**Background**

A maker of industrial robots sells through system integrators to car-body press shops. Its customers need a floor-mounted six-axis robot arm with a gripper that moves pressed door skins from the press line to racks. The same arm must later carry heavier tools. The maker's trade is heavy machine building, and it plans 1,000 arms a year.

**Goals**

- Carry 155 kg, gripper included, at a reach of 2.85 m from the first axis to the wrist centre. The centre of a full load lies up to 250 mm ahead of the tool face and 150 mm off its axis.
- Lift a steel door skin of 2,000 x 980 x 0.8 mm by its upper face.
- Turn at least 150° each way about the upright axis.
- Reach 90°/s on the three main axes and 130°/s on the wrist axes, in short bursts.
- After an emergency stop, let a person at the arm free each axis separately by hand.
- Let dealers' fitters change any motor on site with hand tools and a hoist.

**Constraints**

- Arm and gripper together weigh at most 1,400 kg, for the crane in existing halls.
- Existing foundations have eight M24 bolts on an 800 mm circle, in four pairs centred on the diagonals, with 15° between the bolts of a pair.
- Tools fit a face to ISO 9409-1-160.
- The shop air carries oil mist and washing spray. Motors, gearboxes and electronics on the arm need IP67.
- The control cabinet exists. It supplies 400 V, 24 V and the brake circuit, and the hall has air at 6 bar.
- Works cost is at most €30,000 for arm and gripper, without the cabinet.
- Tooling for any one piece may cost at most €25,000.

# The design

## What 155 kg at 2.85 m does to the joints

The shoulder axis lies 320 mm ahead of the upright axis. A lower arm of 1,125 mm and a forearm of 1,392.5 mm, raised 200 mm at the elbow, reach 320 + 1,121 + 1,407 = 2,848 mm with the arm 85° forward.

The load then hangs 2.98 m from the shoulder: 155 x 9.81 x 2.98 = 4.5 kNm. Its 150 mm offset can add about 24 mm to that lever, under 1%. The links add about 6.9 kNm, estimated from their masses. The shoulder therefore sees some 11.4 kNm before anything moves.

## Holding up the arm

| Option | At the limit | Result |
|---|---|---|
| Drive alone | 11.4 kNm steady, on a reducer rated 7 kNm | needs a bigger, dearer reducer and motor |
| Counterweight at 0.6 m | 5,800 / (9.81 x 0.6) = 985 kg | breaks the 1,400 kg limit |
| Spring balancer | 25.3 kN x 0.229 m = 5.8 kNm | chosen |

Three nested compression springs push on a piston, whose rod pulls a pin 235 mm from the shoulder axis. The rod points at the axis when the arm is upright, so it gives no moment where the drive needs no help. The pull grows from 13 to 25 kN over a 252 mm stroke. What remains for the drive peaks at about 5.8 kNm, near 55° forward.

The housing swings on two trunnions in a cradle cast onto the turning frame. Sealed spherical bearings at all three pivots accept small misalignment.

## Six drives

| Axis | Motor x ratio | Rated / peak at the axis | Steady load |
|---|---|---|---|
| 1 | 30 Nm x 206 | 3.1 / 7.8 kNm | none, level floor |
| 2 | 30 Nm x 245 | 6.45 / 12.25 kNm | 5.8 kNm |
| 3 | 30 Nm x 211 | 4.9 / 9.3 kNm | about 4.5 kNm |
| 4 | 15 Nm x 74 | 1.0 / 2.0 kNm | about 0.77 kNm |
| 5 | 6.5 Nm x 190 | 0.98 / 2.45 kNm | about 0.77 kNm |
| 6 | 4 Nm x 126 | 0.41 / 1.03 kNm | 155 x 9.81 x 0.15 = 0.23 kNm |

The rated values allow for losses; on axes 1 and 3 the reducer sets the limit. One motor type serves axes 1 to 3, which helps cost and spares. Bought cycloidal reducers bring their own main bearings, so joints 1, 2, 3 and 6 need no other bearings. Joint 5 adds a ball bearing in the far cheek.

Axis 4 needs a hollow middle, so spur gears turn a wheel on the forearm tube. Its last pinion carries 1,000 / 0.115 = 8.7 kN, or 8,700 / (40 x 2.5 x 0.3) = 290 MPa at the tooth root. Peak torque doubles that; root and flank life are to be worked out. The pinion turns in two eccentric bushes. A fitter indexes both to set the backlash, so the housing bores need no matching.

## Motors in the wrist, hoses in the forearm

Motors 5 and 6 could sit at the elbow and drive through nested shafts. That would save about 0.15 kNm at the shoulder, but the shafts would take the middle of the 62 mm bore at the forearm's tail. I put both motors in the wrist and give the bore to the hoses.

The harness enters at the back of the base and rises through a guard tube of 88 mm bore in axis 1. It follows the lower arm, loops outboard of the elbow and crosses on a bracket. The cables of motor 6 lie in a spiral under the wrist cover, which takes up axis 5. The tool hose coils round the gripper adapter for axis 6.

## Links that are stiff, not just strong

The lower arm is a box about 300 x 200 mm with 10 mm walls and two core holes in its inner side. Even the full shoulder moment gives 11.4 x 10⁶ / (7 x 10⁵) = 16 MPa, so stiffness decides.

Aluminium has about 0.4 of iron's modulus. At equal outside size and stiffness it needs some 2.4 times the wall and saves little mass, at a higher price. Welded boxes need many seams, then stress relief. Ductile iron in sand moulds gives the hollow shapes from patterns, without permanent dies.

| Pieces | Material | Process | What it asks of the shape |
|---|---|---|---|
| Base, frame, arms, housings, balancer body | ductile iron | sand cast, machined | draft, 3 mm stock, core openings |
| Wrist covers, motor cap, gripper adapter | aluminium A356 | sand cast, machined | flat joint faces |
| Gears, pinion shafts | 16MnCr5 | turned, hobbed, case-hardened, ground | run-out for the hob |
| Pins, piston rod, tool flange | 42CrMo4 | turned | plain steps |
| Guard and guide tubes | S355 | turned from tube | concentric seats |
| Flat covers, connector plate | S235 | laser cut | no bends |
| Balancer springs | spring steel | coiled, shot-peened, preset | closed, ground ends |
| Gaskets, dampers | NBR | die cut; moulded | flat sheet; draft |
| Gripper frame | 6063-T6 | sawn, drilled | straight lengths |
| Gripper plate, harness bracket, button guard | 6061-T6 | laser cut, drilled | flat plate |

## Where travel ends

A 40 mm pin under the frame meets a lug on the base. At peak torque it takes 7,800 / 0.3 = 26 kN, 70 mm from its socket: 26,000 x 70 / 6,280 = 290 MPa. A blow at speed may bend it; it unscrews and is renewed. The load alone, 3.3 m out, brings 155 x 6.3² / 2 = 3,100 J; whether the bending pin can take that must be calculated, and if not it must be thicker.

Rubber dampers end axes 2 and 3, with iron landings behind them. They suit a slow overrun, not full speed. At 110°/s the load alone, 2.98 m from the shoulder, moves at 5.7 m/s and carries 155 x 5.7² / 2 = 2,500 J. The dampers of axis 2 yield 4 mm before the iron lands; to stop the load in that space takes 2,500 / 0.004 = 625,000 N, or 625 kN. An arm that runs away could break past them and strike someone, so a safe stop from full speed is missed on both axes.

Before release both axes need larger buffers and stronger landings than the model below has. Still to be worked out are the buffers' stroke, the travel it costs, and the lugs on frame, lower arm and arm housing that bear the blow. All this is then to be proved in a crash test with 155 kg aboard, together with the pin of axis 1.

## A gripper for thin sheet

Eight 80 mm suction cups spread the lift over the 2 m sheet. The skin weighs 12.3 kg, or 121 N. At 0.6 bar of vacuum, over a 70 mm effective diameter, the cups pull 8 x 231 = 1,850 N. Slotted aluminium profiles let an integrator move them.

## Building it, and changing a motor

1. Bolt reducer 1 and the frame to the base, then fit motor 1, reducer 2, motor 2 and the lower arm.
2. Close the balancer under a press, hang it on its trunnions and pin it to the arm.
3. Build the elbow and forearm on the bench, then join them through reducer 3.
4. Add motors 3 and 4, the wrist with its extender, harness, boards, oil and gripper.

Each motor's gear slides onto a keyed shaft with at most a few hundredths of play. A screw in the shaft's end clamps it, so no fitting force passes through the motor's bearings and no press goes to site. The fitter first drains the oil (reducer 6 has grease) and props the arm, because the brake leaves with the motor.

## Against the brief

| Target | Verdict |
|---|---|
| 155 kg, with the load offsets | met by estimate on rated torque; 5.8 of 6.45 kNm on axis 2 and 4.5 of 4.9 on axis 3 leave only 10% and 8%, so the arm is to be weighed, and motor 2 or reducer 3 enlarged if it is heavier; reducer bearing moments to be checked with their maker |
| 2.85 m reach | met to rounding, 2,848 mm |
| Door skin | met for static lift; grip in fast moves to be tested |
| 150° each way | met, 170° |
| 90 and 130°/s | met in bursts: 4,500 x 6 / 245 = 110°/s on axis 2 and 5,000 x 6 / 190 = 158°/s on axis 5 (set to 150), the slowest of each; lifting at 90°/s takes 5.8 x 1.57 = 9.1 of 15 kW |
| Freeing each axis | open: six guarded buttons each free one brake, but the maker has still to say whether the cabinet's 24 V stays live after a stop, and if not they need a supply of their own; a freed axis can drop, so a warning plate must be added to the model |
| Motor change on site | met by layout; time to be tested |
| 1,400 kg | met by estimate, 1,265 kg with gripper and door skin; the first arm is to be weighed |
| M24 foundation | met, the holes match; about 14 kNm static gives 14 x 0.4 / 0.64 = 8.75 kN on the worst bolt, 25 MPa where even class 4.6 bears 240; the load in an emergency stop is to be tested |
| ISO 9409-1-160 | met: 100 mm pilot, eleven M12 and a 12 mm dowel hole on 160 mm |
| IP67 | to be tested; base, hollow arms and balancer stay open to the air |
| €30,000 | not costed; the balancer, shared motor and sand castings serve it; suppliers' prices are needed |
| €25,000 tooling | not costed; sand patterns serve it; pattern makers must quote |
| 1,000 a year | not shown; hours for machining and deburring are to be added up |

The springs are the tightest choice. They swing between about 400 and 785 MPa, so fatigue life is still to be calculated, and the first lot needs a material certificate and a life test. The first large castings need X-rays at their heavy places. Sawn profile ends and several machined rims still need deburring by hand, which costs labour.

design.py (build123d, millimetres) builds the pieces and their assembly, and ends with product, the parts list, where each made piece names the folder of its shop programs. Part 1 of 6:

FILE: design.py
"""Six-axis floor robot, 155 kg payload and 2.85 m reach, with its suction frame and a door skin.

Every link is drawn in its own frame: x forward, y to the robot's left, z up, in the calibration pose.
A side ("+Y") and a level name a plane; places on it are (x, y), (x, z) or (y, z).
"""
import math
from collections import namedtuple
from contextlib import contextmanager
from functools import cache

from build123d import *


Bolts = namedtuple("Bolts", "side level places m length grip")  # level: the tapped face; grip: what the heads clamp
Motor = namedtuple("Motor", "size corner length flange spigot circle m shaft reach seat socket plugs iron")
Iron = namedtuple("Iron", "stator rotor front")  # the two diameters, and where the stator begins behind the flange's face
Reducer = namedtuple("Reducer", "flange spigot back thick out carrier hole circle count m out_circle out_count out_m")
Gear = namedtuple("Gear", "module teeth width bore thinned")  # thinned: its share of the backlash
Plug = namedtuple("Plug", "d length m pitch")
Ring = namedtuple("Ring", "bore outside width")
Spool = namedtuple("Spool", "length r thick waist bore spigot play")
Pin = namedtuple("Pin", "d step seat tight length head thick")
Cut = namedtuple("Cut", "kind name side level places sizes")


def polar(radius, angle, centre=(0, 0)):
    return (centre[0] + radius * math.cos(math.radians(angle)), centre[1] + radius * math.sin(math.radians(angle)))


def bearing_to(a, b):
    return math.degrees(math.atan2(b[1] - a[1], b[0] - a[0]))


def circle_of(d, count, centre=(0, 0), turn=0):
    return [polar(d / 2, turn + (k + 0.5) * 360 / count, centre) for k in range(count)]


def ring_of(corners, pitch):
    """Places at the corners of an outline and evenly along its sides, at most a pitch apart."""
    sides = [(a, bearing_to(a, b), math.dist(a, b), math.ceil(math.dist(a, b) / pitch)) for a, b in zip(corners, corners[1:] + corners[:1])]
    return [polar(length * k / count, angle, start) for start, angle, length, count in sides for k in range(count)]


def oblong(u0, u1, v0, v1, r):
    """The four corner discs of a rounded rectangle."""
    return [(u1 - r, v0 + r, r), (u1 - r, v1 - r, r), (u0 + r, v1 - r, r), (u0 + r, v0 + r, r)]


def square(size, r, centre=(0, 0), turn=0):
    return [(*p, r) for p in circle_of((size - 2 * r) * math.sqrt(2), 4, centre, turn)]


def shifted(places, by):
    return [(u + by[0], v + by[1]) for u, v in places]


def centres(a, b):
    return a.module * (a.teeth + b.teeth) / 2


# ---- Axes
SHOULDER = (320, 780)
LOWER_ARM, ELBOW_RISE, FOREARM, HAND = 1125, 200, 1392.5, 200
POSE = {1: 0, 2: -15.5, 3: 20.5, 4: 0, 5: 85, 6: -24}
RANGE = {1: (-170, 170), 2: (-65, 85), 3: (-180, 70), 4: (-300, 300), 5: (-130, 130), 6: (-360, 360)}

# ---- Shop standards
STOCK, DRAFT, LEAD_IN, EDGE_BREAK = 3, 1.5, 0.8, 1
RELIEF, RING_LEAD = 5, (1.2, 30)  # room a side between cast skin and a reducer's body; width and angle of the lead-in for an O-ring
SNUG, TIGHT, SHRUNK, DRIVEN, SLIP = 0.012, 0.03, 0.05, 0.09, 0.03  # on the diameter: interference of ball bearings, taper bearings, wheels and bushes; play of spigots, H7/h6
LID_T, GASKET_SHEET, GASKET = 3, 1.5, 1.2  # sheet covers; their gaskets free and squeezed
PITCH = {3: 0.5, 4: 0.7, 5: 0.8, 6: 1, 8: 1.25, 10: 1.5, 12: 1.75, 16: 2, 24: 3}
CLEAR = {3: 3.4, 4: 4.5, 5: 5.5, 6: 6.6, 8: 9, 10: 11, 12: 13.5, 16: 17.5}
HEAD = {3: (5.5, 2.5), 4: (7, 3), 5: (8.5, 4), 6: (10, 5), 8: (13, 6), 10: (16, 8), 12: (18, 10), 16: (24, 14)}  # ISO 4762: head, key
KEY = {14: (5, 5, 3), 16: (5, 5, 3), 24: (8, 7, 4), 25: (8, 7, 4), 30: (8, 7, 4), 100: (16, 10, 6)}  # DIN 6885: width, height, seat depth
KEY_PLAY, TOOLING_HOLE, PLUG_M, PLUG_PITCH = 0.3, 8, 16, 1.5
SLIDING, END_PLAY, GAUGE_HOLE = 0.03, 0.3, (6, 8)  # play of pins on the diameter, and along a shaft; the holes for the calibration gauge
DOWEL, DOWEL_FLOAT = (6, 20), 0.5  # the second dowel of a pair stands in a slot, with this much room each way

# ---- Motors and reducers
MAIN_PLUG, ROLL_PLUG, SMALL_PLUG, ANGLED_PLUG = Plug(45, 40, 40, 1.5), Plug(27, 34, 23, 1), Plug(19, 22, 16, 1), Plug(19, 35, 16, 1)
MAIN_MOTOR = Motor(175, 45, 270, 20, 130, 215, 12, 24, 74, 50, "side", (MAIN_PLUG, SMALL_PLUG), Iron(160, 102, 14))
ROLL_MOTOR = Motor(130, 27, 255, 14, 95, 160, 8, 16, 66, 32, "side", (ROLL_PLUG, SMALL_PLUG), Iron(112, 62, 26))
BEND_MOTOR = Motor(110, 29, 160, 12, 80, 130, 8, 16, 96, 32, "end", (SMALL_PLUG, SMALL_PLUG), Iron(95, 52, 16))
TURN_MOTOR = Motor(84, 22, 190, 8, 60, 100, 6, 14, 38, 22, "end", (ANGLED_PLUG, ANGLED_PLUG), Iron(72, 40, 19))
REDUCER_1 = Reducer(440, 355, 60, 35, 65, 300, 140, 400, 16, 12, 250, 16, 16)
REDUCER_2 = Reducer(395, 345, 52, 38, 92, 290, 42, 371, 28, 12, 240, 18, 16)
REDUCER_3 = Reducer(334, 284, 50, 35, 87, 240, 42, 310, 24, 12, 200, 16, 16)
REDUCER_5 = Reducer(189, 154, 38, 20, 40, 126, 32, 173, 12, 8, 100, 12, 10)
REDUCER_6 = Reducer(159, 128, 23, 16, 42, 104, 26, 144, 12, 6, 76, 8, 10)
REDUCERS = {1: REDUCER_1, 2: REDUCER_2, 3: REDUCER_3, 5: REDUCER_5, 6: REDUCER_6}
PILOT, SPIGOT, BODY_STEP, MOTOR_SPIGOT, CORD, GROOVE = 5, 18, 3.5, 10, 3, (2.4, 4)
AIR_GAP, INPUT_END, COLLAR, SOCKET_PLACES, FLUTE = 0.8, 10, 4, (17, -25), 0.03  # the radius of the flutes along a motor is a share of its size
# Each pinion slides onto its motor's keyed shaft, and a screw in the shaft's end clamps it to the shoulder, so the motor's bearings take no fitting force
PINION_PLAY, SHAFT_SHORT = 0.02, 1  # H7/h6; the shaft ends this far inside its pinion, so that the screw clamps the pinion
CENTRE_THREAD = {25: (6, 18), 24: (6, 18), 16: (5, 14), 14: (5, 14)}  # by shaft: thread and depth
END_WASHER, WRIST_END_WASHER, SUNK_HEAD = Ring(CLEAR[6], 32, 4), Ring(CLEAR[5], 25, 3.5), 2.24  # countersunk shaft end washers; an ISO 10642 head is 2.24 d across
END_WASHERS = {1: END_WASHER, 4: WRIST_END_WASHER, 5: WRIST_END_WASHER}  # the input gears of reducers 2, 3 and 6 have a web in their place
INPUT_WEB, INPUT_6_WEB = 12, 6.5  # from the motor's reach to the seat of the screw's head


def shaft_end(motor):
    """Level of the shaft's end face, and size and depth of the thread in it."""
    return SHAFT_SHORT - motor.reach, *CENTRE_THREAD[motor.shaft]


def shaft_screw(motor, length, clamped):
    level, m, _ = shaft_end(motor)
    return Bolts("-Z", level, [(0, 0)], m, length, SHAFT_SHORT + clamped)


PINION_BOLTS = {1: shaft_screw(MAIN_MOTOR, 20, END_WASHER.width), **dict.fromkeys((2, 3), shaft_screw(MAIN_MOTOR, 25, INPUT_WEB)),
                4: shaft_screw(ROLL_MOTOR, 16, WRIST_END_WASHER.width), 5: shaft_screw(BEND_MOTOR, 16, WRIST_END_WASHER.width), 6: shaft_screw(TURN_MOTOR, 16, INPUT_6_WEB)}

# ---- Gears, bearings and seals
PINION_1, CENTRE_GEAR = Gear(2.5, 20, 30, 24, 0.06), Gear(2.5, 116, 25, 116, 0.06)
WRIST_PINION, FIRST_WHEEL = Gear(1.5, 24, 20, 16, 0.05), Gear(1.5, 80, 16, 25, 0.05)
SECOND_PINION, SECOND_WHEEL = Gear(2, 17, 26, 0, 0.04), Gear(2, 70, 24, 30, 0.04)
THIRD_PINION, TUBE_WHEEL = Gear(2.5, 17, 45, 0, 0.02), Gear(2.5, 92, 40, 100, 0.03)
IDLER = Gear(1.5, 116, 16, 47 - SNUG, 0.05)
CIRCLIP, CIRCLIP_GROOVE, IDLER_HUB = Ring(40.7, 49.5, 1.75), 1.85, (62, 6)  # DIN 472 47 x 1.75 as it sits; it holds the idler's bearing against the lip
STAGE = {1: 35.6, 2: 245, 3: 211, 5: 57, 6: 126}  # the cycloidal reducers' own ratios
NJ204, NJ2205, B6204, B6012 = Ring(20, 47, 14), Ring(25, 52, 18), Ring(20, 47, 14), Ring(60, 95, 18)
# The third shaft runs in two eccentric bushes that turn by hand. A screw through one of the index holes in its flange locks each.
# The play at the tube wheel is measured through a whole turn with the cover on and the screws in the middle holes. Cover and shaft
# then come off, and both bushes go to the one hole that leaves 0.03 to 0.06 at the tightest place; a hole is worth 0.03.
ECCENTRIC, THROW, BUSH_PLAY = Ring(NJ2205.outside - SNUG, 64, NJ2205.width + 2), 0.15, 0.015
BUSH_FLANGE, BUSH_RECESS, INDEX_HOLES, INDEX_STEP, INDEX_CIRCLE = (83, 3), (86, 4.5), 13, 15, 74  # the flange lies on the floor of the recess
PRELOAD_RING = Ring(110.2, 122, 4)  # ground to the preload of the two taper roller bearings
B32026, B32022, GE40 = Ring(130, 200, 45), Ring(110, 170, 38), Ring(40, 62, 28)
BONDED_3, BONDED_10, WASHER_8, KEEPER = Ring(3.6, 7.5, 1), Ring(10.7, 16, 1.5), Ring(8.4, 16, 1.6), Ring(13.5, 44, 4)
GE40_INSET = 3  # its outer ring is 22 wide
EAR_PIN, IDLER_PIN = Pin(36, 33, 35, -SLIDING, 120.2, 54, 6), Pin(B6204.bore, 13.5, 18, 0.04, 44, 27, 3)
DECK_SEAL, FRONT_SEAL, REAR_SEAL = Ring(110, 130, 12), Ring(170, 200, 15), Ring(85, 110, 12)

# ---- Base
BASE_TOP, BASE_DECK, BASE_SOLE, SOLE_TOP, FOOT_TOP, BASE_BACK, BOX_TOP = 200, 174, 5, 21, 42, -627, 156
FLOOR_HOLES = [polar(400, 45 + 90 * k + s) for k in range(4) for s in (-7.5, 7.5)]  # eight M24
FOOT_LOBES = [(317, 243, 60), (243, 305, 55)]
BOX_LID, PLATE_HALF, PLATE_Z, PLATE_T = oblong(-595, -345, -115, 115, 20), (122, 46), 84, 4
PLATE = oblong(-PLATE_HALF[0], PLATE_HALF[0], PLATE_Z - PLATE_HALF[1], PLATE_Z + PLATE_HALF[1], 8)
BOX_WINDOW, PLATE_WINDOW = oblong(-572, -368, -92, 92, 14), oblong(-102, 102, PLATE_Z - 28, PLATE_Z + 28, 10)
GUARD_TUBE, GUARD_SEAT, GUARD_BORE, GUARD_TOP = 110, 100, 88, 392
# The stop pin bends to take a blow at speed, and is then renewed. Its plain shank bears the blow; the thread behind it only keeps it in.
STOP_RADIUS, STOP_SEAT, STOP_D, STOP_REACH, STOP_SOCKET, STOP_COLLAR = 300, 250, 40, 92, 50, (48, 4)
STOP_M, STOP_PITCH, STOP_THREAD, STOP_BUFFER, STOP_LUG = 24, 2, 20, Ring(STOP_D - 1, 56, 36), 36
DRAIN_AT, DRAIN_COCK, BOX_SIDE, BASE_WALL = (0, -66), (-430, 50), 152, 12
BASE_O_RING = 180  # mean diameter; it keeps the oil from the bolt holes
BASE_BOLTS = Bolts("-Z", BASE_TOP - PILOT, circle_of(REDUCER_1.out_circle, REDUCER_1.out_count), 16, 50, BASE_TOP - PILOT - BASE_DECK)
BOX_LID_BOLTS = Bolts("+Z", BOX_TOP, [(x, y) for x in (-575, -470, -365) for y in (-103, 103)], 6, 12, LID_T + GASKET)
PLATE_BOLTS = Bolts("-X", BASE_BACK, [(y, PLATE_Z + z) for y in (-112, 0, 112) for z in (-38, 38)], 6, 14, PLATE_T + GASKET)
POWER_INLET, SIGNAL_INLET, AIR_INLET = (-44, PLATE_Z), (48, PLATE_Z), (86, PLATE_Z)
BOX_FLOOR, EARTH_AT = 19, (-500, -76)
EARTH_BOLTS = Bolts("+Z", BOX_FLOOR, [EARTH_AT], 6, 8, 1)
POWER_HOLES, SIGNAL_HOLES = [(u, v) for u in (-65, 65) for v in (-16, 16)], circle_of(42, 4)  # size 24 B bulkhead housing
INLET_BOLTS = Bolts("-X", BASE_BACK - PLATE_BOLTS.grip, [(c[0] + u, c[1] + v) for c, holes in ((POWER_INLET, POWER_HOLES), (SIGNAL_INLET, SIGNAL_HOLES)) for u, v in holes], 4, 8, 4)

# ---- Frame
SKIRT, FRAME_SEAT, DECK, DRUM_R = 208, BASE_TOP - PILOT + REDUCER_1.out, 388, 242
OIL_ROOM, OIL_WALL = (178, 368), 11  # radius and roof of gearbox 1, and its wall toward the board box
SHELF_FOOT, SHELF_TOP, SHELF_WALL, SHELF_HOLE, CRADLE_ROOT = 260, DECK - 2, 10, 40, 40  # the closed box under the balancer, its core holes, and the fillets at its cheeks
MOTOR_1_ANGLE, MOTOR_1_TURN, MOTOR_1_SEAT = 140, 30, 400
MOTOR_1_AT, CENTRE_GEAR_LEVEL = polar(centres(PINION_1, CENTRE_GEAR), MOTOR_1_ANGLE), MOTOR_1_SEAT - MAIN_MOTOR.reach + 2
SHOULDER_FACE, SHOULDER_FLOOR, SHOULDER_R, SHOULDER_FLANGE, MOTOR_2_SEAT, DISC_FRONT, DISC_RIM = -120, -64, 190, 198, -35, -50, -40
POCKET, POCKET_RIB = [(238, 368, 22), (412, 626, 22), (158, 626, 22), (142, 368, 22)], (640, 652)
BUTTRESS = [(250, 352, 22), (452, 652, 22), (140, 700, 22), (118, 352, 22)]
STOP_WEBS, STOP_WEB_Y = ([(400, 610, 15), (505, 650, 14), (490, 760, 14)], [(200, 800, 15), (195, 919, 15), (95, 875, 16), (95, 847, 16)]), (-78, -64)
BOX_FACE, BOX_BACK, BOX_WALL, BOARD_SEAT = 235, 125, 9, 146
BOARD_BOX = [(5, 352, 22), (262, 352, 22), (320, 470, 22), (290, 638, 20), (172, 638, 20), (72, 608, 22), (5, 440, 22)]
BOARD_LID = [(4, 372, 14), (222, 372, 14), (222, 548, 14), (128, 606, 14), (72, 606, 14), (4, 438, 14)]
BOARD_WINDOW = [(24, 388, 12), (204, 388, 12), (204, 538, 12), (122, 588, 12), (84, 590, 12), (24, 436, 12)]
SMB_AT, SMB_SIZE, BRAKE_AT, BRAKE_SIZE, BOARD_T, SPACER = (110, 425), (150, 76), (104, 533), (70, 96), 1.6, 12
SMB_HOLES = [(u * (SMB_SIZE[0] / 2 - 5), v * (SMB_SIZE[1] / 2 - 5)) for u in (-1, 0, 1) for v in (-1, 1)]
BRAKE_HOLES = [(u * (BRAKE_SIZE[0] / 2 - 5), v * (BRAKE_SIZE[1] / 2 - 5)) for u in (-1, 1) for v in (-1, 1)]
BUTTONS = [(u, v) for u in (-12, 12) for v in (-26, 0, 26)]
BATTERY_AT, BATTERY_HOLE, BOOT_HOLE, BOX_ENTRY, BOX_ENTRY_R = (172, 516), 40.5, 8, (56, 490), 20
ENTRY_LANES = [polar(11, 360 * k / 7) for k in range(7)]
FRAME_BOLTS = Bolts("-Z", FRAME_SEAT, circle_of(REDUCER_1.circle, REDUCER_1.count), 12, 55, REDUCER_1.thick)
MOTOR_1_BOLTS = Bolts("+Z", MOTOR_1_SEAT, circle_of(MAIN_MOTOR.circle, 4, MOTOR_1_AT, MOTOR_1_TURN), 12, 35, MAIN_MOTOR.flange)
MOTOR_2_BOLTS = Bolts("+Y", MOTOR_2_SEAT, circle_of(MAIN_MOTOR.circle, 4, SHOULDER), 12, 35, MAIN_MOTOR.flange)
SHOULDER_BOLTS = Bolts("-Y", SHOULDER_FACE, circle_of(REDUCER_2.circle, REDUCER_2.count, SHOULDER), 12, 55, REDUCER_2.thick)
BOARD_LID_PITCH = 65  # so that the sheet squeezes its gasket all round
BOARD_LID_BOLTS = Bolts("+Y", BOX_FACE, ring_of([(1, 368), (225, 368), (225, 550), (130, 609), (70, 609), (1, 439)], BOARD_LID_PITCH), 6, 12, LID_T + GASKET)
PANEL_BOLTS = Bolts("+Y", BOX_FACE + GASKET, shifted(BRAKE_HOLES, BRAKE_AT), 3, 8, LID_T)
BUTTON_GUARD, FINGER_HOLE = (58, 86, 10), 18  # each button lies 7.5 deep in a hole of its own, where only a fingertip reaches it
GUARD_BOLTS = Bolts("-Y", BOX_FACE + GASKET + LID_T, shifted([(0, -13), (0, 13)], BRAKE_AT), 3, 10, LID_T)
FRAME_PLUGS, FRAME_PLUG_SEAT, PLUG_BOSS = [polar(145, 37, SHOULDER), polar(110, -99, SHOULDER)], -36, 20
LID_GRIP = [(207, 588, 7), (146, 626, 7)]  # a recess beside the board cover, to prise it off
DECK_PLUGS, DECK_HOLDER = [(-120, -95), (-28, -152)], (42, -150)  # one plug to fill, one to vent and to dip

# ---- Balancer; its own frame lies at the trunnion, x along the rod
TRUNNION, BALANCER_Y, CRANK = (-396, 668), -235, 235
CAN_R, CAN_WALL, CAN_BACK, CAN_FRONT, CAN_NOSE, CAN_FLANGE, CAN_HALF = 180, 9, -116, 370, 381, 198, 196
CAN_LUG = [(68, 172, 10), (122, 172, 10), (95, 190, 20)]
CHEEK_IN, CHEEK_STEP, CHEEK_OUT, CHEEK_R = 201, 235, 255, 80
TRUNNION_D, TRUNNION_HEAD, END_CAP = 55, (92, 12), (95, 10)  # the pin's head lies in the cheek, under the end cap
TRUNNION_SEAT = CHEEK_OUT - END_CAP[1] - TRUNNION_HEAD[1]
TRUNNION_RING = CAN_HALF + GE40_INSET - GE40.width  # where the bearing's inner ring begins
TRUNNION_BOLTS = Bolts("+Z", 0, circle_of(74, 4), 6, 16, 5)
ROD_D, ROD_M, ROD_PITCH, ROD_LENGTH, EYE_NECK, EYE_R, EYE_T = 40, 30, 2, 500, 95, 48, 44
ROD_ENDS, EYE = (-48, ROD_LENGTH + 36), [(0, 0, EYE_R), (6 - STOCK - EYE_NECK, 20, 6), (6 - STOCK - EYE_NECK, -20, 6)]
PISTON_R, PISTON_T, PISTON_STEP, PISTON_WEB, ROD_SOCKET = 162, 20, 5, 8, (14, 12)  # the hexagon socket holds the rod while nut and eye are tightened
GUIDE_TUBE, GUIDE_SEAT, GUIDE_COLLAR, GUIDE, WIPER = Ring(45, 64, 190), 60, (76, 4), Ring(ROD_D + 0.1, 50, 30), Ring(ROD_D, 50, 7)
SPRING_GRADE = "54SiCrV6 to EN 10089, hardened and tempered, 1650 MPa"  # the springs are shot-peened and preset
SPRINGS = {"outer": (322, 23, 5), "middle": (263, 19.5, 6), "inner": (210, 16, 7.5)}  # outside, wire, working coils
SPRING_FREE, SPRING_SEAT = {"outer": 730, "middle": 715, "inner": 690}, CAN_FRONT - 20  # together 13 kN with the arm upright and 25 kN at the end of its range
CAP_BOLTS = Bolts("-X", CAN_BACK, circle_of(368, 12), 10, 30, 12)
CRANK_ANGLE = bearing_to(SHOULDER, TRUNNION)  # the rod points at axis 2 when the arm is upright
CRANK_PIN, POSED_PIN = polar(CRANK, CRANK_ANGLE), polar(CRANK, CRANK_ANGLE - POSE[2], SHOULDER)
ROD_OUT, ROD_SLOPE = math.dist(TRUNNION, POSED_PIN), bearing_to(TRUNNION, POSED_PIN)
PISTON_FACE = ROD_OUT - EYE_NECK - ROD_LENGTH
SPRING_STEPS, PISTON_TOP = {name: k * PISTON_STEP for k, name in enumerate(SPRINGS)}, len(SPRINGS) * PISTON_STEP
SPRING_FITTED = {name: SPRING_SEAT - PISTON_FACE - step for name, step in SPRING_STEPS.items()}

# ---- Lower arm; rows: height, back, front, outer face, inner face, corner radius
ARM_ROWS = [(30, -150, 180, -336, -133, 50), (190, -110, 220, -342, -129, 48), (330, -97, 216, -344, -130, 45), (510, -107, 198, -343, -138, 45),
            (700, -121, 178, -340, -151, 45), (900, -136, 154, -334, -166, 45), (1100, -150, 128, -327, -172, 45)]
ARM_PARTING, ARM_WALL = -245, 10
HUBS = {2: (0, 202, -125, -348), 3: (LOWER_ARM, 174, -165, -338)}  # height, radius, inner and outer face
ELBOW_FACE, ARM_WEB = -154, 24
ARM_SEAT = {2: SHOULDER_FACE - REDUCER_2.out, 3: ELBOW_FACE - REDUCER_3.out}
CORE_HOLES, CORE_HOLE = [(35, 472), (18, 685)], (72, 98)
EAR_R, EAR_IN, EAR_OUT, EAR_PAD = 58, 26, 60, 52  # the pad inside each ear is milled
KEEPER_BOLTS = Bolts("+Y", BALANCER_Y - EAR_OUT + EAR_PIN.length, [CRANK_PIN], 12, 25, KEEPER.width)
EQUIPMENT_HOLES = [(x, z) for x in (-30, 118) for z in (388, 540)]
LUG_HOLE, ARM_BOSSES = (114, 198), [(172, 172), (188, 205)]
PAD_HOLES, UPPER_LUG_HOLES = [(90, 268), (133, 249)], [(x, LOWER_ARM - 214) for x in (-28, 0, 28)]
ARM_EAR = [(186, 645, 10), (186, 715, 10), (150, 740, 10), (160, 625, 10)]  # the equipment pad on the front; two screws keep its threads clean
BLANKING_SEAT = (20, 1.5)  # the spot face under each head
BLANKING_BOLTS = Bolts("+X", 196 - BLANKING_SEAT[1], [(ARM_PARTING, z) for z in (660, 700)], 10, 12, 0)
DAMPER, DAMPER_SLEEVE, SLEEVE_FLANGE = (40, 24, 22), 9, 12  # across, along the blow, high
# The dampers of axis 2 stand on an iron step. It lands on the frame's stop 3 degrees past the range, with 17 mm of the balancer's stroke in hand.
PAD_LEVEL, LANDING, DAMPER_SQUEEZE = -122, 16, 4
DAMPER_LUGS = {2: (228, 67, 46, PAD_LEVEL + LANDING), 3: (214, -90, 46, ELBOW_FACE)}  # radius, bearing, half length and seat level of each lug
# An iron rib runs between the dampers of axis 3 and the elbow. The arm housing's stop lands on its ends before it reaches a damper's screw
LANDING_RIB, RIB_SETBACK = (166, 193), 2  # its two sides, from axis 3; its ends, behind the dampers' faces
ARM_BOLTS = {k: Bolts("-Y", ARM_SEAT[k], circle_of(r.out_circle, r.out_count, (0, HUBS[k][0])), 16, 50, ARM_WEB) for k, r in ((2, REDUCER_2), (3, REDUCER_3))}
DAMPER_BOLTS = {k: Bolts("+Y", level, [polar(s * (half + DAMPER[1] / 2 + 1), a + 90, polar(r, a, (0, HUBS[k][0]))) for s in (-1, 1)], 6, 25, 15) for k, (r, a, half, level) in DAMPER_LUGS.items()}
ARM_PAD, PAD_ARCH, OVERRUN = 302, 130, 2  # how far the lower damper's pad reaches, and its arch; degrees past the range at which a damper meets its stop


def stop_face(s):
    """Two discs behind the face that a damper meets past the rear (-1) or front (1) end of axis 2."""
    r, angle, half, _ = DAMPER_LUGS[2]
    angle -= RANGE[2][s > 0] + s * OVERRUN
    return [(*polar(half + 1 + DAMPER[1] + 14, angle - 90 * s, polar(u, angle, SHOULDER)), 14) for u in (r + 4, r - 58)][::s]


def elbow_stop_face(s, tip, corner):
    """Two discs behind the face that a damper, and then the rib, meets past the rear (-1) or front (1) end of axis 3."""
    r, angle, half, _ = DAMPER_LUGS[3]
    angle += RANGE[3][s > 0] + s * OVERRUN
    return [(*polar(half + 1 + DAMPER[1] + c, angle + 90 * s, polar(u, angle)), c) for u, c in ((r - 90, 14), (tip, corner))][::s]


STOP_LUGS = [(410, 596, 15), *stop_face(1)], [(165, 790, 15), *stop_face(-1), (94, 852, 14)]

# ---- Arm housing
TUBE_AT, NOSE_R = (0, ELBOW_RISE), 115
HOUSE_FRONT, CASE_FRONT, CASE_FLOOR, CASE_FACE, CASE_BACK = 245, -156, -178, -254, -286
ELBOW_R, ELBOW_FLOOR, MOTOR_3_SEAT, MOTOR_4_SEAT, MOTOR_4_AT = 168, -100, -71, -135, (235, 175)
GEAR_CASE, CASE_WALL, CASE_CORD = [(*TUBE_AT, 140), (272, 138, 40), (250, 272, 62)], 18, 14  # the cover's O-ring lies this far inside the outline
THIRD_AT = polar(centres(THIRD_PINION, TUBE_WHEEL), 0, TUBE_AT)
BUSH_AT = polar(THROW, -90, THIRD_AT)
BUSH_BOLTS = [Bolts(side, level, [polar(INDEX_CIRCLE / 2, -90, BUSH_AT)], 4, 10, BUSH_FLANGE[1]) for side, level in (("-X", CASE_FLOOR + BUSH_RECESS[1]), ("+X", CASE_FACE - END_PLAY - BUSH_RECESS[1]))]
_a, _b, _c = centres(SECOND_PINION, SECOND_WHEEL), centres(WRIST_PINION, FIRST_WHEEL), math.dist(THIRD_AT, MOTOR_4_AT)
SECOND_AT = polar(_a, bearing_to(THIRD_AT, MOTOR_4_AT) + math.degrees(math.acos((_a ** 2 + _c ** 2 - _b ** 2) / (2 * _a * _c))), THIRD_AT)
NECK = [(0, 0, 160), (158, 160, 30), (-185, 130, 30)]
ELBOW_STOP = [*elbow_stop_face(1, 207, 6), (208, 62, 14), *elbow_stop_face(-1, 215, 14)]
DAMPER_ROOM = 4  # the gear case is relieved by this much round the path of the two dampers
ELBOW_LUG, CASE_RIBS = [(-48, -146, 16), (-66, -170, 14)], [(310, z) for z in (145, 175, 205)]
FIRST_PLANE, SECOND_PLANE = -199, -250  # the rear faces of the first and second wheel
SECOND_KEY, THIRD_KEY = (FIRST_WHEEL.bore, -190, 14), (SECOND_WHEEL.bore, -239, 20)
FRONT_RACE, REAR_RACE = 179, -132  # the shoulders of the two taper roller bearings
ELBOW_BOLTS = Bolts("-Y", ELBOW_FACE, circle_of(REDUCER_3.circle, REDUCER_3.count), 12, 55, REDUCER_3.thick)
MOTOR_3_BOLTS = Bolts("+Y", MOTOR_3_SEAT, circle_of(MAIN_MOTOR.circle, 4), 12, 35, MAIN_MOTOR.flange)
MOTOR_4_BOLTS = Bolts("+X", MOTOR_4_SEAT, circle_of(ROLL_MOTOR.circle, 4, MOTOR_4_AT), 8, 30, ROLL_MOTOR.flange)
CASE_BOLTS = Bolts("-X", CASE_FACE, [*(polar(133, a, TUBE_AT) for a in (90, 135, 180, 225, 275)), (140, 85.5), (296, 115.5), (305, 185), (305, 250), (289, 311), (135, 330)], 6, 25, 14)
CASE_DOWELS = [polar(133, 157, TUBE_AT), (305, 218)]
ELBOW_PLUGS, CASE_PLUGS = [(0, -110), (-110, 0)], [(110, 292), (110, 118)]
TOP_HOLDER, TOP_PAD, REAR_HOLDER, REAR_PAD = (190, 0), 320, (-215, 135), 72
# The lower arm sweeps all round the elbow but for the wedge ahead of it and above it. The harness bracket takes the hoses across there
OUTER_HOLDER, FRONT_HOLDER, HOSE_HOLDER, HOSE_PAD, HARNESS_T = (220, -360), (378, -132), (-222, 25), 346, 10
HARNESS_BRACKET = [(150, -18, 8), (150, -75, 30), (186, -150, 60), (190, -330, 20), (172, -345, 6), (172, -374, 8), (268, -374, 8), (268, -345, 6), (244, -330, 20), (244, -150, 30),
                   (392, -172, 8), (392, -92, 8), (238, -98, 20), (238, -18, 8)]
HARNESS_PAD = oblong(TOP_HOLDER[0] - 50, TOP_HOLDER[0] + 50, -68, 20, 10)
HARNESS_BOLTS = Bolts("+Z", TOP_PAD, [(x, y) for x in (163, 225) for y in (-32, -56)], 8, 20, HARNESS_T)

# ---- Forearm; profiles are (radius, x)
TUBE_END, EXTENDER, JOINT_R, JOINT_T, JOINT_SPIGOT, JOINT_CIRCLE = 675, 250, 112, 22, 160, 198
WHEEL_FACE, TUBE_TAIL, NUT_M, NUT_START, TUBE_BORE = -223, -284, 90, -243, 62
TUBE_JOURNALS = [(41.5, TUBE_TAIL), (42.5, -281), (42.5, NUT_START), (43.5, NUT_START), (45, NUT_START + 1.5), (45, WHEEL_FACE + 1), (49.2, WHEEL_FACE + 1), (50.045, -221), (50.045, -169), (54.2, -169), (55.006, -168), (55.006, -128),
                 (59, -128), (59, 172), (64.2, 176), (65.025, 178), (65.025, 224), (74, 224), (74, 228), (84, 228), (85, 230), (85, 249),
                 (JOINT_R - EDGE_BREAK, 249), (JOINT_R + EDGE_BREAK, 249 + 2 * EDGE_BREAK)]
TUBE_SKIN = [(112, 268, 8), (93, 312, 70), (86, 520, 400), (84, 649, 4)]
HATCH_X, HATCH_Y = 402, 96
HATCH = [(HATCH_X + x, z, r) for x, z, r in ((48, -24, 19), (72, 0, 20), (48, 24, 19), (-48, 24, 19), (-76, 0, 16), (-48, -24, 19))]
HATCH_WINDOW = [(HATCH_X - 42, 0, 28), (HATCH_X + 42, 0, 28)]
HATCH_BOLTS = Bolts("+Y", HATCH_Y, [(HATCH_X + x, z) for x in (-48, 48) for z in (-35, 35)], 5, 12, LID_T + GASKET)
TAIL_BUSH = Ring(54, TUBE_BORE, 24)
JOINT_WAIST, TUBE_KEY, DRIVER_HOLE = 84, (-196, 45), 16
FLANGE_DOWEL, JOINT_DOWEL = (8, 20), polar(88, 82)  # one dowel clocks each flange, so the zero marks hold for any wrist
FLANGE_PIN = (FLANGE_DOWEL[0], FLANGE_DOWEL[1] // 2, FLANGE_DOWEL[1] // 2, 2)  # it is a diamond pin, so the pilot alone centres: diameter, shank, head, width of its lands
FLANGE_PIN_TIGHT = 0.02  # H7/p6 keeps its relief toward the pilot
EXTENDER_SPOOL = Spool(EXTENDER, JOINT_R, JOINT_T, JOINT_WAIST, 74, JOINT_SPIGOT, 0.09)  # H7/f7 leaves the dowels room to enter
EXTENDER_BOLTS = Bolts("-X", 0, circle_of(JOINT_CIRCLE, 12), 12, 40, JOINT_T)

# ---- Wrist; its frame lies at the wrist centre
WRIST_BACK = TUBE_END + EXTENDER - FOREARM
FORK, LEFT_FACE, LEFT_TOP, RIGHT_FLOOR, RIGHT_FACE, RIGHT_TOP = 88, 122, 152, -106, -184, -200
REDUCER_5_SEAT, GEAR_PLANE = -124, -166
IDLER_AT = (-centres(IDLER, FIRST_WHEEL), 0)
MOTOR_5_AT = (IDLER_AT[0] - centres(IDLER, WRIST_PINION), 0)
LEFT_CHEEK, RIGHT_CHEEK = [(0, 0, 106), (-356, 0, 86)], [(0, 0, 109), (-262, 0, 105)]
WRIST_BOLTS = Bolts("-X", WRIST_BACK, circle_of(JOINT_CIRCLE, 12, turn=15), 12, 40, JOINT_T)
CHEEK_BOLTS = Bolts("-Y", -FORK, [polar(75, 90 * k + s, MOTOR_5_AT) for k in range(4) for s in (-16, 16)], 10, 35, -FORK - RIGHT_FLOOR)
CHEEK_DOWELS, CHEEK_PLUGS, CHEEK_PLUG_SEAT = [polar(75, a, MOTOR_5_AT) for a in (90, 270)], [(-125, -72), (-125, 72)], -FORK - 7
MOTOR_5_BOLTS = Bolts("+Y", -FORK, circle_of(BEND_MOTOR.circle, 4, MOTOR_5_AT), 8, 25, BEND_MOTOR.flange)
# The wheel on reducer 5 covers the tilt screws and so goes on after them
WHEEL_5_FACE = GEAR_PLANE - FIRST_WHEEL.width
WHEEL_5_BOLTS = PINION_BOLTS[1]._replace(side="-Y", level=WHEEL_5_FACE + SHAFT_SHORT)
REDUCER_5_BOLTS = Bolts("+Y", REDUCER_5_SEAT, circle_of(REDUCER_5.circle, REDUCER_5.count), 8, 35, REDUCER_5.thick)
LEFT_BOLTS = Bolts("+Y", LEFT_FACE, [(x, s * z) for x, z in ((70, 70), (-95, 94), (-241, 85.5), (-405, 62)) for s in (-1, 1)], 6, 20, 10)
COVER_HOLES = [(-136, -34), (-136, 34)]
RIGHT_BOLTS = Bolts("-Y", RIGHT_FACE, [(x, s * z) for x, z in ((89, 51), (0, 102.5), (-131, 100.5), (-262, 98.5), (-347, 50)) for s in (-1, 1)], 5, 20, 12)
TILT_HUB, TILT_R, TILT_BACK, TILT_FRONT, MOTOR_6_SEAT, CAP_END = REDUCER_5_SEAT + REDUCER_5.out, 71, -74, 130, 90, -150
TILT_BOLTS = Bolts("-Y", TILT_HUB, circle_of(REDUCER_5.out_circle, REDUCER_5.out_count), 10, 80, 65)
TILT_O_RING, TILT_GROMMET = 118, (48, 10)  # the O-ring runs round the screws and keeps the oil in
TILT_LANES = {"power": (-8, 8), "resolver": (8, -8)}  # where the cables of motor 6 pass the grommet
GLAND_AT, GLAND_SEAT, GLAND_M, BAY_HOLDER, BAY_PAD, CHEEK_HOLDER = (-398, 0), -85, 32, (-365, 0), -10, (-300, 0)
MOTOR_6_BOLTS = Bolts("-X", MOTOR_6_SEAT, circle_of(TURN_MOTOR.circle, 4), 6, 16, TURN_MOTOR.flange)
REDUCER_6_BOLTS = Bolts("+X", TILT_FRONT, circle_of(REDUCER_6.circle, REDUCER_6.count), 6, 25, REDUCER_6.thick)
TILT_CAP_BOLTS = Bolts("-X", TILT_BACK, circle_of(130, 4), 5, 16, 8)
TOOL_D, TOOL_PILOT, TOOL_CIRCLE, TOOL_RECESS, TOOL_SEAT = 200, 100, 160, 8, TILT_FRONT + REDUCER_6.out  # ISO 9409-1-160
TOOL_DOWEL, DIAMOND_PIN = polar(TOOL_CIRCLE / 2, 0), (12, 14, 10, 2.5)  # diameter, shank, head, width of its two lands
FLANGE_BOLTS = Bolts("+X", TOOL_SEAT, circle_of(REDUCER_6.out_circle, REDUCER_6.out_count), 10, 25, 9.5)
TOOL_BOLTS = Bolts("+X", HAND, circle_of(TOOL_CIRCLE, 6), 12, 35, 18)

# ---- Harness holders: bore, height of its centre, spacing of the two screws
HOSE_D = 22
BUNDLE_HOLDER, LARGE_HOLDER, SMALL_HOLDER, HOLDER_FOOT = (70, PLATE_Z - BOX_FLOOR, 100), (42, 36, 76), (HOSE_D, 22, 54), 6

# ---- Suction frame; its frame lies on the tool flange, z up, y along the door skin
RAIL_TOP, RAIL_X, RAIL_HALF, SLOT = -270, 170, 870, 40
GRIP_PLATE, SKIN_LEVEL, SKIN_AT, SKIN = (380, 300, 15), -440, (-80, 0), (980, 2000, 0.8)
GRIP_OUTLINE = oblong(-GRIP_PLATE[0] / 2, GRIP_PLATE[0] / 2, -GRIP_PLATE[1] / 2, GRIP_PLATE[1] / 2, 10)
ADAPTER = -RAIL_TOP - GRIP_PLATE[2]
ADAPTER_SPOOL = Spool(ADAPTER, TOOL_D / 2 - 2, TOOL_BOLTS.grip, 52, 38, TOOL_PILOT, SLIP)
BEAMS = {1: (-RAIL_X - SLOT / 2, 375), -1: (-RAIL_X - SLOT / 2, RAIL_X + SLOT / 2)}
ARM_Y, ARM_LENGTH, STUB_Y, STUB_LENGTH = 370, 285, -180, 185
OUTRIGGER, OUTRIGGER_HOLES, POST_END = (720, 1160), (750, 840), -395  # all that hangs on the posts clears the sheet with the cups' plungers right in; the posts end short for it
SENSOR_ARM, SENSOR_HEAD = (180, 30, 5), 20  # the arm: from the post to the sensor head, width, thickness
BEAM_CUPS, CUP_STANDOFF, EJECTOR_X, SWITCH_X = {1: (265, -105), -1: (105, -105)}, 32, 175, -70
BRACKET = (50, 40, 5)  # leg, width and wall of the angle
GRIP_BOLTS = Bolts("-Z", RAIL_TOP + GRIP_PLATE[2], circle_of(TOOL_CIRCLE, 6), 12, 35, GRIP_PLATE[2])
GRIP_DOWEL = polar(TOOL_CIRCLE / 2, 16)
RAIL_BOLTS = Bolts("+Z", RAIL_TOP, [(x, y) for x in (-RAIL_X, RAIL_X) for y in (-105, 0, 105)], 8, 25, GRIP_PLATE[2])
BEAM_BOLTS = {s: Bolts("+Y" if s > 0 else "-Y", -s * SLOT / 2, [(x, v * SLOT / 2) for x in (-RAIL_X, RAIL_X) for v in (-1, 1)], 8, 45, 28) for s in BEAMS}
OUTRIGGER_BOLTS = Bolts("+Y", -SLOT / 2, [(x, 0) for x in OUTRIGGER_HOLES], 8, 40, 28)
CUP_TOP, STEM_TOP, BLOCK_Y = 64, 56, 126
HAND_HOLDER, HOSE_COIL = (135, 50), (80, 5, 26, -60)  # the coil round the adapter that takes up axis 6: radius, turns, pitch, top
EJECTOR, SWITCH, SENSOR, DISTRIBUTOR = (70, 90, 42, 10, 8), (30, 30, 52, 10, 8), (26, 26, 34, 10, 8), (130, 30, 30, 8, 5)  # length, width, height, ear, screw
BLOCK_BOLTS = Bolts("+Z", RAIL_TOP + GRIP_PLATE[2], [(s * (DISTRIBUTOR[0] / 2 + 10), y) for s in (-1, 1) for y in (-BLOCK_Y, BLOCK_Y)], 5, 20, DISTRIBUTOR[3])
SKIN_SLOTS = [(-540, 560, 11, 55), (-540, -45, 11, 85), (-540, -660, 11, 55), (98, 975, 18, 4), (-316, 975, 18, 4), (365, 720, 6, 22), (365, 418, 6, 22), (365, -756, 6, 22)]
EMBOSSES, EMBOSS_X = [(360, 790), (-225, 145), (-780, -415)], (-345, 125)

# ---- Zero marks. Each joint has two reamed holes (piece, side, level, place); both pins of a gauge go in only at the calibration pose.
ZERO_MARKS = {1: [("base", "+Y", 238, (0, 182)), ("frame", "+Y", DRUM_R, (0, 222))],
              2: [("frame", "+X", SHOULDER[0] + SHOULDER_FLANGE, (-106, SHOULDER[1])), ("lower arm", "+X", HUBS[2][1], (-225, 0))],
              3: [("lower arm", "-X", -HUBS[3][1], (-250, LOWER_ARM)), ("arm housing", "-X", -ELBOW_R, (-136, 0))],
              4: [("arm housing", "-Y", -NOSE_R, (232, ELBOW_RISE)), ("forearm tube", "-Y", -JOINT_R, (258, 0))],
              5: [("wrist housing", "+Z", 121, (0, 108)), ("tilt housing", "+Z", TILT_R, (0, 0))],
              6: [("tilt housing", "-Y", -82, (120, 0)), ("tool flange", "-Y", -TOOL_D / 2, (191, 0))]}


# ======== Sketches and forms
WAY = {"+X": Vector(1, 0, 0), "-X": Vector(-1, 0, 0), "+Y": Vector(0, 1, 0), "-Y": Vector(0, -1, 0), "+Z": Vector(0, 0, 1), "-Z": Vector(0, 0, -1)}
ON_FLOOR = (Align.CENTER, Align.CENTER, Align.MIN)
HANGING = (Align.CENTER, Align.CENTER, Align.MAX)


def sign(side):
    return 1 if side[0] == "+" else -1


def spot(side, level, place=(0, 0)):
    u, v = place[:2]
    return Vector({"X": (level, u, v), "Y": (u, level, v), "Z": (u, v, level)}[side[-1]])


def facing(side, level, place=(0, 0), turn=0):
    """A location on a face, z out of it, x along the bearing `turn`."""
    return Location(Plane(spot(side, level, place), spot(side, 0, polar(1, turn)), WAY[side]))


def belt(discs, grow=0):
    """Start, middle and end of each arc of a belt laid anticlockwise round the discs."""
    discs = [(u, v, r + grow) for u, v, r in discs]
    normals = [bearing_to(a, b) - math.degrees(math.acos((a[2] - b[2]) / math.dist(a[:2], b[:2]))) for a, b in zip(discs, discs[1:] + discs[:1])]
    return [[polar(d[2], a + f * ((b - a) % 360), d) for f in (0, 0.5, 1)] for d, a, b in zip(discs, normals[-1:] + normals, normals)]


def joined(arcs):
    """A face bounded by arcs and sharp corners, with straight lines between them."""
    edges = []
    for arc, following in zip(arcs, arcs[1:] + arcs[:1]):
        if len(arc) == 3:
            edges.append(Edge.make_three_point_arc(*arc))
        if (following[0] - arc[-1]).length > 1e-6:
            edges.append(Edge.make_line(arc[-1], following[0]))
    return Face(Wire(edges))


def outline(axis, level, discs, grow=0):
    if len(discs) == 1:
        return Face(Wire.make_circle(discs[0][2] + grow, Plane(facing("+" + axis, level, discs[0]))))
    return joined([[spot(axis, level, p) for p in arc] for arc in belt(discs, grow)])


def cornered(corners):
    """A face from corners (point, radius)."""
    arcs = []
    for (before, _), (p, r), (after, _) in zip(corners[-1:] + corners, corners, corners[1:] + corners[:1]):
        a, b = (before - p).normalized(), (after - p).normalized()
        half = math.radians(a.get_angle(b)) / 2
        arcs.append([p + a * (r / math.tan(half)), p + (a + b).normalized() * (r / math.sin(half) - r), p + b * (r / math.tan(half))] if r else [p])
    return joined(arcs)


def polygon(axis, level, corners):
    return cornered([(spot(axis, level, c), c[2] if len(c) > 2 else 0) for c in corners])


def pad(axis, foot, top, discs, edge=0, draft=DRAFT, grow=0):
    """An outline drawn from one level to another, with draft and a rounded top edge."""
    way = spot(axis, top - foot).normalized()
    sketch = outline(axis, foot, discs, grow)
    with BuildPart() as form:
        extrude(sketch if sketch.normal_at().dot(way) > 0 else -sketch, abs(top - foot), taper=draft)
        if edge:
            fillet(form.faces().sort_by(Axis((0, 0, 0), way))[-1].edges(), edge)
    return form.part


def slab(axis, start, end, corners):
    with BuildPart() as form:
        extrude(polygon(axis, start, corners), end - start, dir=WAY["+" + axis])
    return form.part


def spun(axis, profile, centre=(0, 0), seam=-90):
    """A profile of (radius, level) or (radius, level, corner radius), revolved."""
    corners = [(spot(axis, p[1], polar(p[0], seam, centre)), p[2] if len(p) > 2 else 0) for p in profile]
    with BuildPart() as form:
        revolve(cornered(corners), Axis(spot(axis, 0, centre), WAY["+" + axis]))
    return form.part


def boss(axis, foot, top, place, r, edge=3, draft=DRAFT):
    return spun(axis, [(0, foot), (r, foot), (r - abs(top - foot) * math.tan(math.radians(draft)), top, edge), (0, top)], place)


def sleeve(bore, outside, start, end, lead=0.5):
    """The profile of a ring with all four edges broken."""
    a, b = bore / 2, outside / 2
    return [(a + lead, start), (b - lead, start), (b, start + lead), (b, end - lead), (b - lead, end), (a + lead, end), (a, end - lead), (a, start + lead)]


def remove(*solids):
    add(list(solids), mode=Mode.SUBTRACT)


def blend(radius, form):
    """Adds a form to a casting, with a fillet where the two meet."""
    add(form)
    fillet(edges(Select.NEW), radius)

# ======== Machined features. Each is cut from the piece being built and listed in CUTS for its programs.
CUTS, GATHERED = [], []


def machined(make):
    """A piece and the list of its machined features."""
    CUTS.clear()
    return make(), list(CUTS)


@contextmanager
def holes_together():
    """The round features of a large casting are taken from it in one cut."""
    GATHERED.append([])
    yield
    remove(*GATHERED.pop())


def sink(kind, name, side, level, places, profile, **sizes):
    CUTS.append(Cut(kind, name, side, level, places, sizes))
    tool = spun("Z", profile)
    tools = [facing(side, level, p) * tool for p in places]
    if GATHERED:
        GATHERED[-1].extend(tools)
    else:
        remove(*tools)


def face_round(name, side, level, places, d, cored=0, stock=STOCK):
    """A flat seat; `cored` is the width of the hole or hollow in its middle."""
    sink("round", name, side, level, places, [(cored / 2, 0), (d / 2, 0), (d / 2, stock + 1), (cored / 2, stock + 1)], d=d, cored=cored, stock=stock)


def face_outline(name, side, level, discs, band=0):
    """A raised pad or rim faced off; `band` is the width of a rim."""
    CUTS.append(Cut("outline", name, side, level, discs, dict(band=band, stock=STOCK)))
    remove(pad(side[1], level, level + sign(side) * (STOCK + 1), discs, draft=0, grow=2))


def face_off(name, side, level, discs, stock=STOCK):
    """The highest face of a piece, faced right across."""
    CUTS.append(Cut("plane", name, side, level, discs, dict(stock=stock)))
    remove(pad(side[1], level, level + sign(side) * (stock + 1), discs, draft=0, grow=2))


def bore(name, side, level, places, d, depth, cored=0, lead=LEAD_IN):
    """A seat with a lead-in and a flat floor; without a lead-in, a counterbore."""
    edge = [(d / 2, -lead), (d / 2 + lead + 0.2, 0.2)] if lead else [(d / 2, 0.2)]
    sink("bore", name, side, level, places, [(0, -depth), (d / 2, -depth), *edge, (0, 0.2)], d=d, depth=depth, cored=cored, lead=lead)


def mouth(name, side, level, place, d):
    """The shallow lead-in that takes an O-ring into a seat which is bored from its other end."""
    lead, angle = RING_LEAD
    depth = lead / math.tan(math.radians(angle))
    sink("mouth", name, side, level, [place], [(0, -depth), (d / 2, -depth), (d / 2 + lead, 0), (d / 2 + lead, 0.2), (0, 0.2)], d=d, lead=lead, depth=depth)


def break_rim(name, side, level, discs):
    """The chamfer round a machined face, where it meets the cast skin."""
    CUTS.append(Cut("rim", name, side, level, discs, dict(size=EDGE_BREAK)))
    axis, foot, top = side[1], level - sign(side) * 2 * EDGE_BREAK, level + sign(side) * EDGE_BREAK
    remove(pad(axis, foot, top, discs, draft=0, grow=2 * EDGE_BREAK) - pad(axis, foot, top, discs, draft=45, grow=EDGE_BREAK))


def gap_faces(name, side, level, place, d, width, hole):
    """Two round pads that face each other, milled through the hole in the first."""
    sink("gap", name, side, level, [place], [(0, -width), (d / 2, -width), (d / 2, 0), (0, 0)], d=d, width=width, hole=hole)


def journal(name, side, level, place, d, outer, depth):
    """A spigot, left standing by milling round it."""
    sink("journal", name, side, level, [place], [(d / 2, -depth), (outer / 2, -depth), (outer / 2, 0.2), (d / 2 - LEAD_IN - 0.2, 0.2), (d / 2, -LEAD_IN)], d=d, outer=outer, depth=depth)


def face_groove(name, side, level, place, d):
    """An O-ring's groove in a flat face."""
    deep, wide = GROOVE
    sink("groove", name, side, level, [place], [((d - wide) / 2, -deep), ((d + wide) / 2, -deep), ((d + wide) / 2, 0.2), ((d - wide) / 2, 0.2)], d=d, width=wide, depth=deep)


def rim_groove(name, side, level, discs):
    """An O-ring's groove along the belt round the discs."""
    deep, wide = GROOVE
    CUTS.append(Cut("channel", name, side, level, discs, dict(width=wide, depth=deep)))
    outer, inner = (pad(side[1], level + sign(side), level - sign(side) * deep, discs, draft=0, grow=s * wide / 2) for s in (1, -1))
    remove(outer - inner)


def point_of(d):
    return d / 2 / math.tan(math.radians(70))


def drilled(name, side, level, places, d, depth):
    """A through hole in a wall of that depth."""
    sink("drill", name, side, level, places, [(0, -depth - 1 - point_of(d)), (d / 2, -depth - 1), (d / 2, 1), (0, 1)], d=d, depth=depth + 1)


def reamed(name, side, level, places, d, depth, beyond=1):
    pilot, drill = d - 0.2, depth + beyond
    sink("ream", name, side, level, places, [(0, -drill - point_of(pilot)), *[(pilot / 2, -drill), (pilot / 2, -depth)] * bool(beyond), (d / 2, -depth), (d / 2, 1), (0, 1)], d=d, pilot=pilot, depth=depth, drill=drill)


def dowel_hole(side, level, place, spare=0):
    """Takes half of a flange dowel; the hole that it slips into has depth to spare."""
    reamed("flange dowel", side, level, [place], FLANGE_DOWEL[0], FLANGE_DOWEL[1] / 2 + spare, beyond=0)


def hole_and_slot(side, level, places, depth):
    """Takes a pair of dowels: the hole locates, and the slot, which points at it, only clocks."""
    d, (first, second) = DOWEL[0], places
    reamed("dowel hole", side, level, [first], d, depth)
    ends = [(*polar(s * DOWEL_FLOAT, bearing_to(first, second), second), d / 2) for s in (-1, 1)]
    CUTS.append(Cut("short_slot", "dowel slot", side, level, ends, dict(depth=depth)))
    remove(pad(side[1], level + sign(side), level - sign(side) * depth, ends, draft=0))


def zero_marks(piece):
    for name, side, level, place in (mark for pair in ZERO_MARKS.values() for mark in pair):
        if name == piece:
            reamed("zero mark", side, level, [place], *GAUGE_HOLE, beyond=0)


def threaded(name, side, level, places, m, depth, pitch=0):
    pitch = pitch or PITCH[m]
    core, drill = m - pitch, depth + 2 * pitch
    sink("tap", name, side, level, places, [(0, -drill - point_of(core)), (core / 2, -drill), (core / 2, -depth), (m / 2, -depth), (m / 2, 1), (0, 1)], m=m, pitch=pitch, depth=depth, drill=drill)


def tapped(name, bolts, depth=0):
    threaded(name, bolts.side, bolts.level, bolts.places, bolts.m, depth or math.ceil(bolts.length - bolts.grip + 1.5 * PITCH[bolts.m]))


def under_heads(bolts):
    return bolts.level + sign(bolts.side) * bolts.grip


def cleared(name, bolts, sunk=0, wider=2):
    """Clearance holes in what the bolts clamp, counterbored `sunk` deep and `wider` than the heads."""
    if sunk:
        bore(name + " heads", bolts.side, under_heads(bolts) + sign(bolts.side) * sunk, bolts.places, HEAD[bolts.m][0] + wider, sunk, lead=0)
    drilled(name, bolts.side, under_heads(bolts), bolts.places, CLEAR[bolts.m], bolts.grip)


def oil_ports(side, level, places, wall, stock=2):
    """Seats for DIN 908 M16x1.5 plugs."""
    face_round("oil plug seats", side, level, places, 26, stock=stock)
    threaded("oil plugs", side, level, places, PLUG_M, wall + 4, PLUG_PITCH)


def keyseat(d, middle, length):
    """A DIN 6885 seat on the +Y side of a shaft along X."""
    width, _, depth = KEY[d]
    ends = [(middle + s * (length - width) / 2, 0, width / 2) for s in (-1, 1)]
    CUTS.append(Cut("slot", "keyseat", "+Y", d / 2, ends, dict(width=width, depth=depth)))
    remove(pad("Y", d / 2 - depth, d / 2 + 1, ends, draft=0))


def keyway(d, start, end):
    """A DIN 6885 way on the +X side of a bore along Z."""
    width, height, depth = KEY[d]
    top = d / 2 + height - depth + KEY_PLAY
    CUTS.append(Cut("keyway", "keyway", "+Z", end, [], dict(width=width, top=top, start=start)))
    remove(slab("Z", start, end, [(0, -width / 2), (top, -width / 2), (top, width / 2), (0, width / 2)]))


def turned(axis, profile):
    """The turned blank of a piece."""
    CUTS.append(Cut("turned", "blank", "+" + axis, 0, profile, {}))
    add(spun(axis, profile))


def bore_groove(side, d, start, end):
    """A circlip's groove in a turned bore."""
    CUTS.append(Cut("recess", "circlip groove", side, start, [], dict(d=d, start=start, end=end)))
    remove(boss(side[1], start, end, (0, 0), d / 2, 0, 0))


def male_thread(side, tip, shoulder, m, pitch):
    """A thread from the tip to its relief, which lies at the shoulder."""
    root, start = m - 1.5 * pitch, shoulder + sign(side) * 2 * pitch
    CUTS.append(Cut("thread", "thread", side, tip, [], dict(m=m, pitch=pitch, relief=(start, shoulder), root=root)))
    remove(spun(side[1], [(root / 2, start), (m / 2 + 1, start), (m / 2 + 1, shoulder), (root / 2, shoulder)]))


def teeth(gear, axis, start):
    """Involute teeth, 20 degrees, one of them on the first axis of the plane."""
    m, pressure = gear.module, math.radians(20)
    pitch_r = m * gear.teeth / 2
    base_r, root_r, past_r = pitch_r * math.cos(pressure), pitch_r - 1.25 * m, pitch_r + 1.2 * m

    def half_gap(r):
        roll = math.acos(base_r / max(r, base_r))
        return math.degrees((math.pi * m / 2 + gear.thinned) / (2 * pitch_r) + math.tan(roll) - roll - math.tan(pressure) + pressure)

    low = max(base_r, root_r)
    flank = [low, (low + past_r) / 2, past_r]
    sides = [[spot(axis, start, polar(r, 180 / gear.teeth + s * half_gap(r))) for r in radii] for s, radii in ((-1, [root_r]), (-1, flank), (1, flank[::-1]), (1, [root_r]))]
    gap = Solid.extrude(joined(sides), spot(axis, gear.width))
    CUTS.append(Cut("teeth", "teeth", "+" + axis, start, [], dict(gear=gear)))
    remove(*(gap.rotate(Axis((0, 0, 0), WAY["+" + axis]), 360 * k / gear.teeth) for k in range(gear.teeth)))


def holder_bolts(side, level, place, turn, size=LARGE_HOLDER):
    return Bolts(side, level, [polar(s * size[2] / 2, turn, place) for s in (-1, 1)], 6, 14, HOLDER_FOOT)


DECK_HOLDER_BOLTS = holder_bolts("+Z", DECK, DECK_HOLDER, 0)
ARM_HOLDER_BOLTS = {k: holder_bolts("-Y", ARM_SEAT[k] - ARM_WEB - STOCK, (0, HUBS[k][0] + lift), 0) for k, lift in ((2, 145), (3, -125))}
TOP_HOLDER_BOLTS = holder_bolts("+Z", TOP_PAD, TOP_HOLDER, 0)
REAR_HOLDER_BOLTS = holder_bolts("-Z", REAR_PAD, REAR_HOLDER, 90, SMALL_HOLDER)
OUTER_HOLDER_BOLTS = holder_bolts("+Z", TOP_PAD + HARNESS_T, OUTER_HOLDER, 0)
FRONT_HOLDER_BOLTS = holder_bolts("+Z", TOP_PAD + HARNESS_T, FRONT_HOLDER, 90, SMALL_HOLDER)
HOSE_HOLDER_BOLTS = holder_bolts("+Z", HOSE_PAD, HOSE_HOLDER, 90, SMALL_HOLDER)
BAY_HOLDER_BOLTS = holder_bolts("+Y", BAY_PAD, BAY_HOLDER, 90, SMALL_HOLDER)
CHEEK_HOLDER_BOLTS = holder_bolts("-Y", RIGHT_TOP, CHEEK_HOLDER, 90, SMALL_HOLDER)
HAND_HOLDER_BOLTS = holder_bolts("+Z", BLOCK_BOLTS.level, HAND_HOLDER, 0, SMALL_HOLDER)
BUNDLE_HOLDER_BOLTS = holder_bolts("+Z", BOX_FLOOR, (-385, 0), 90, BUNDLE_HOLDER)
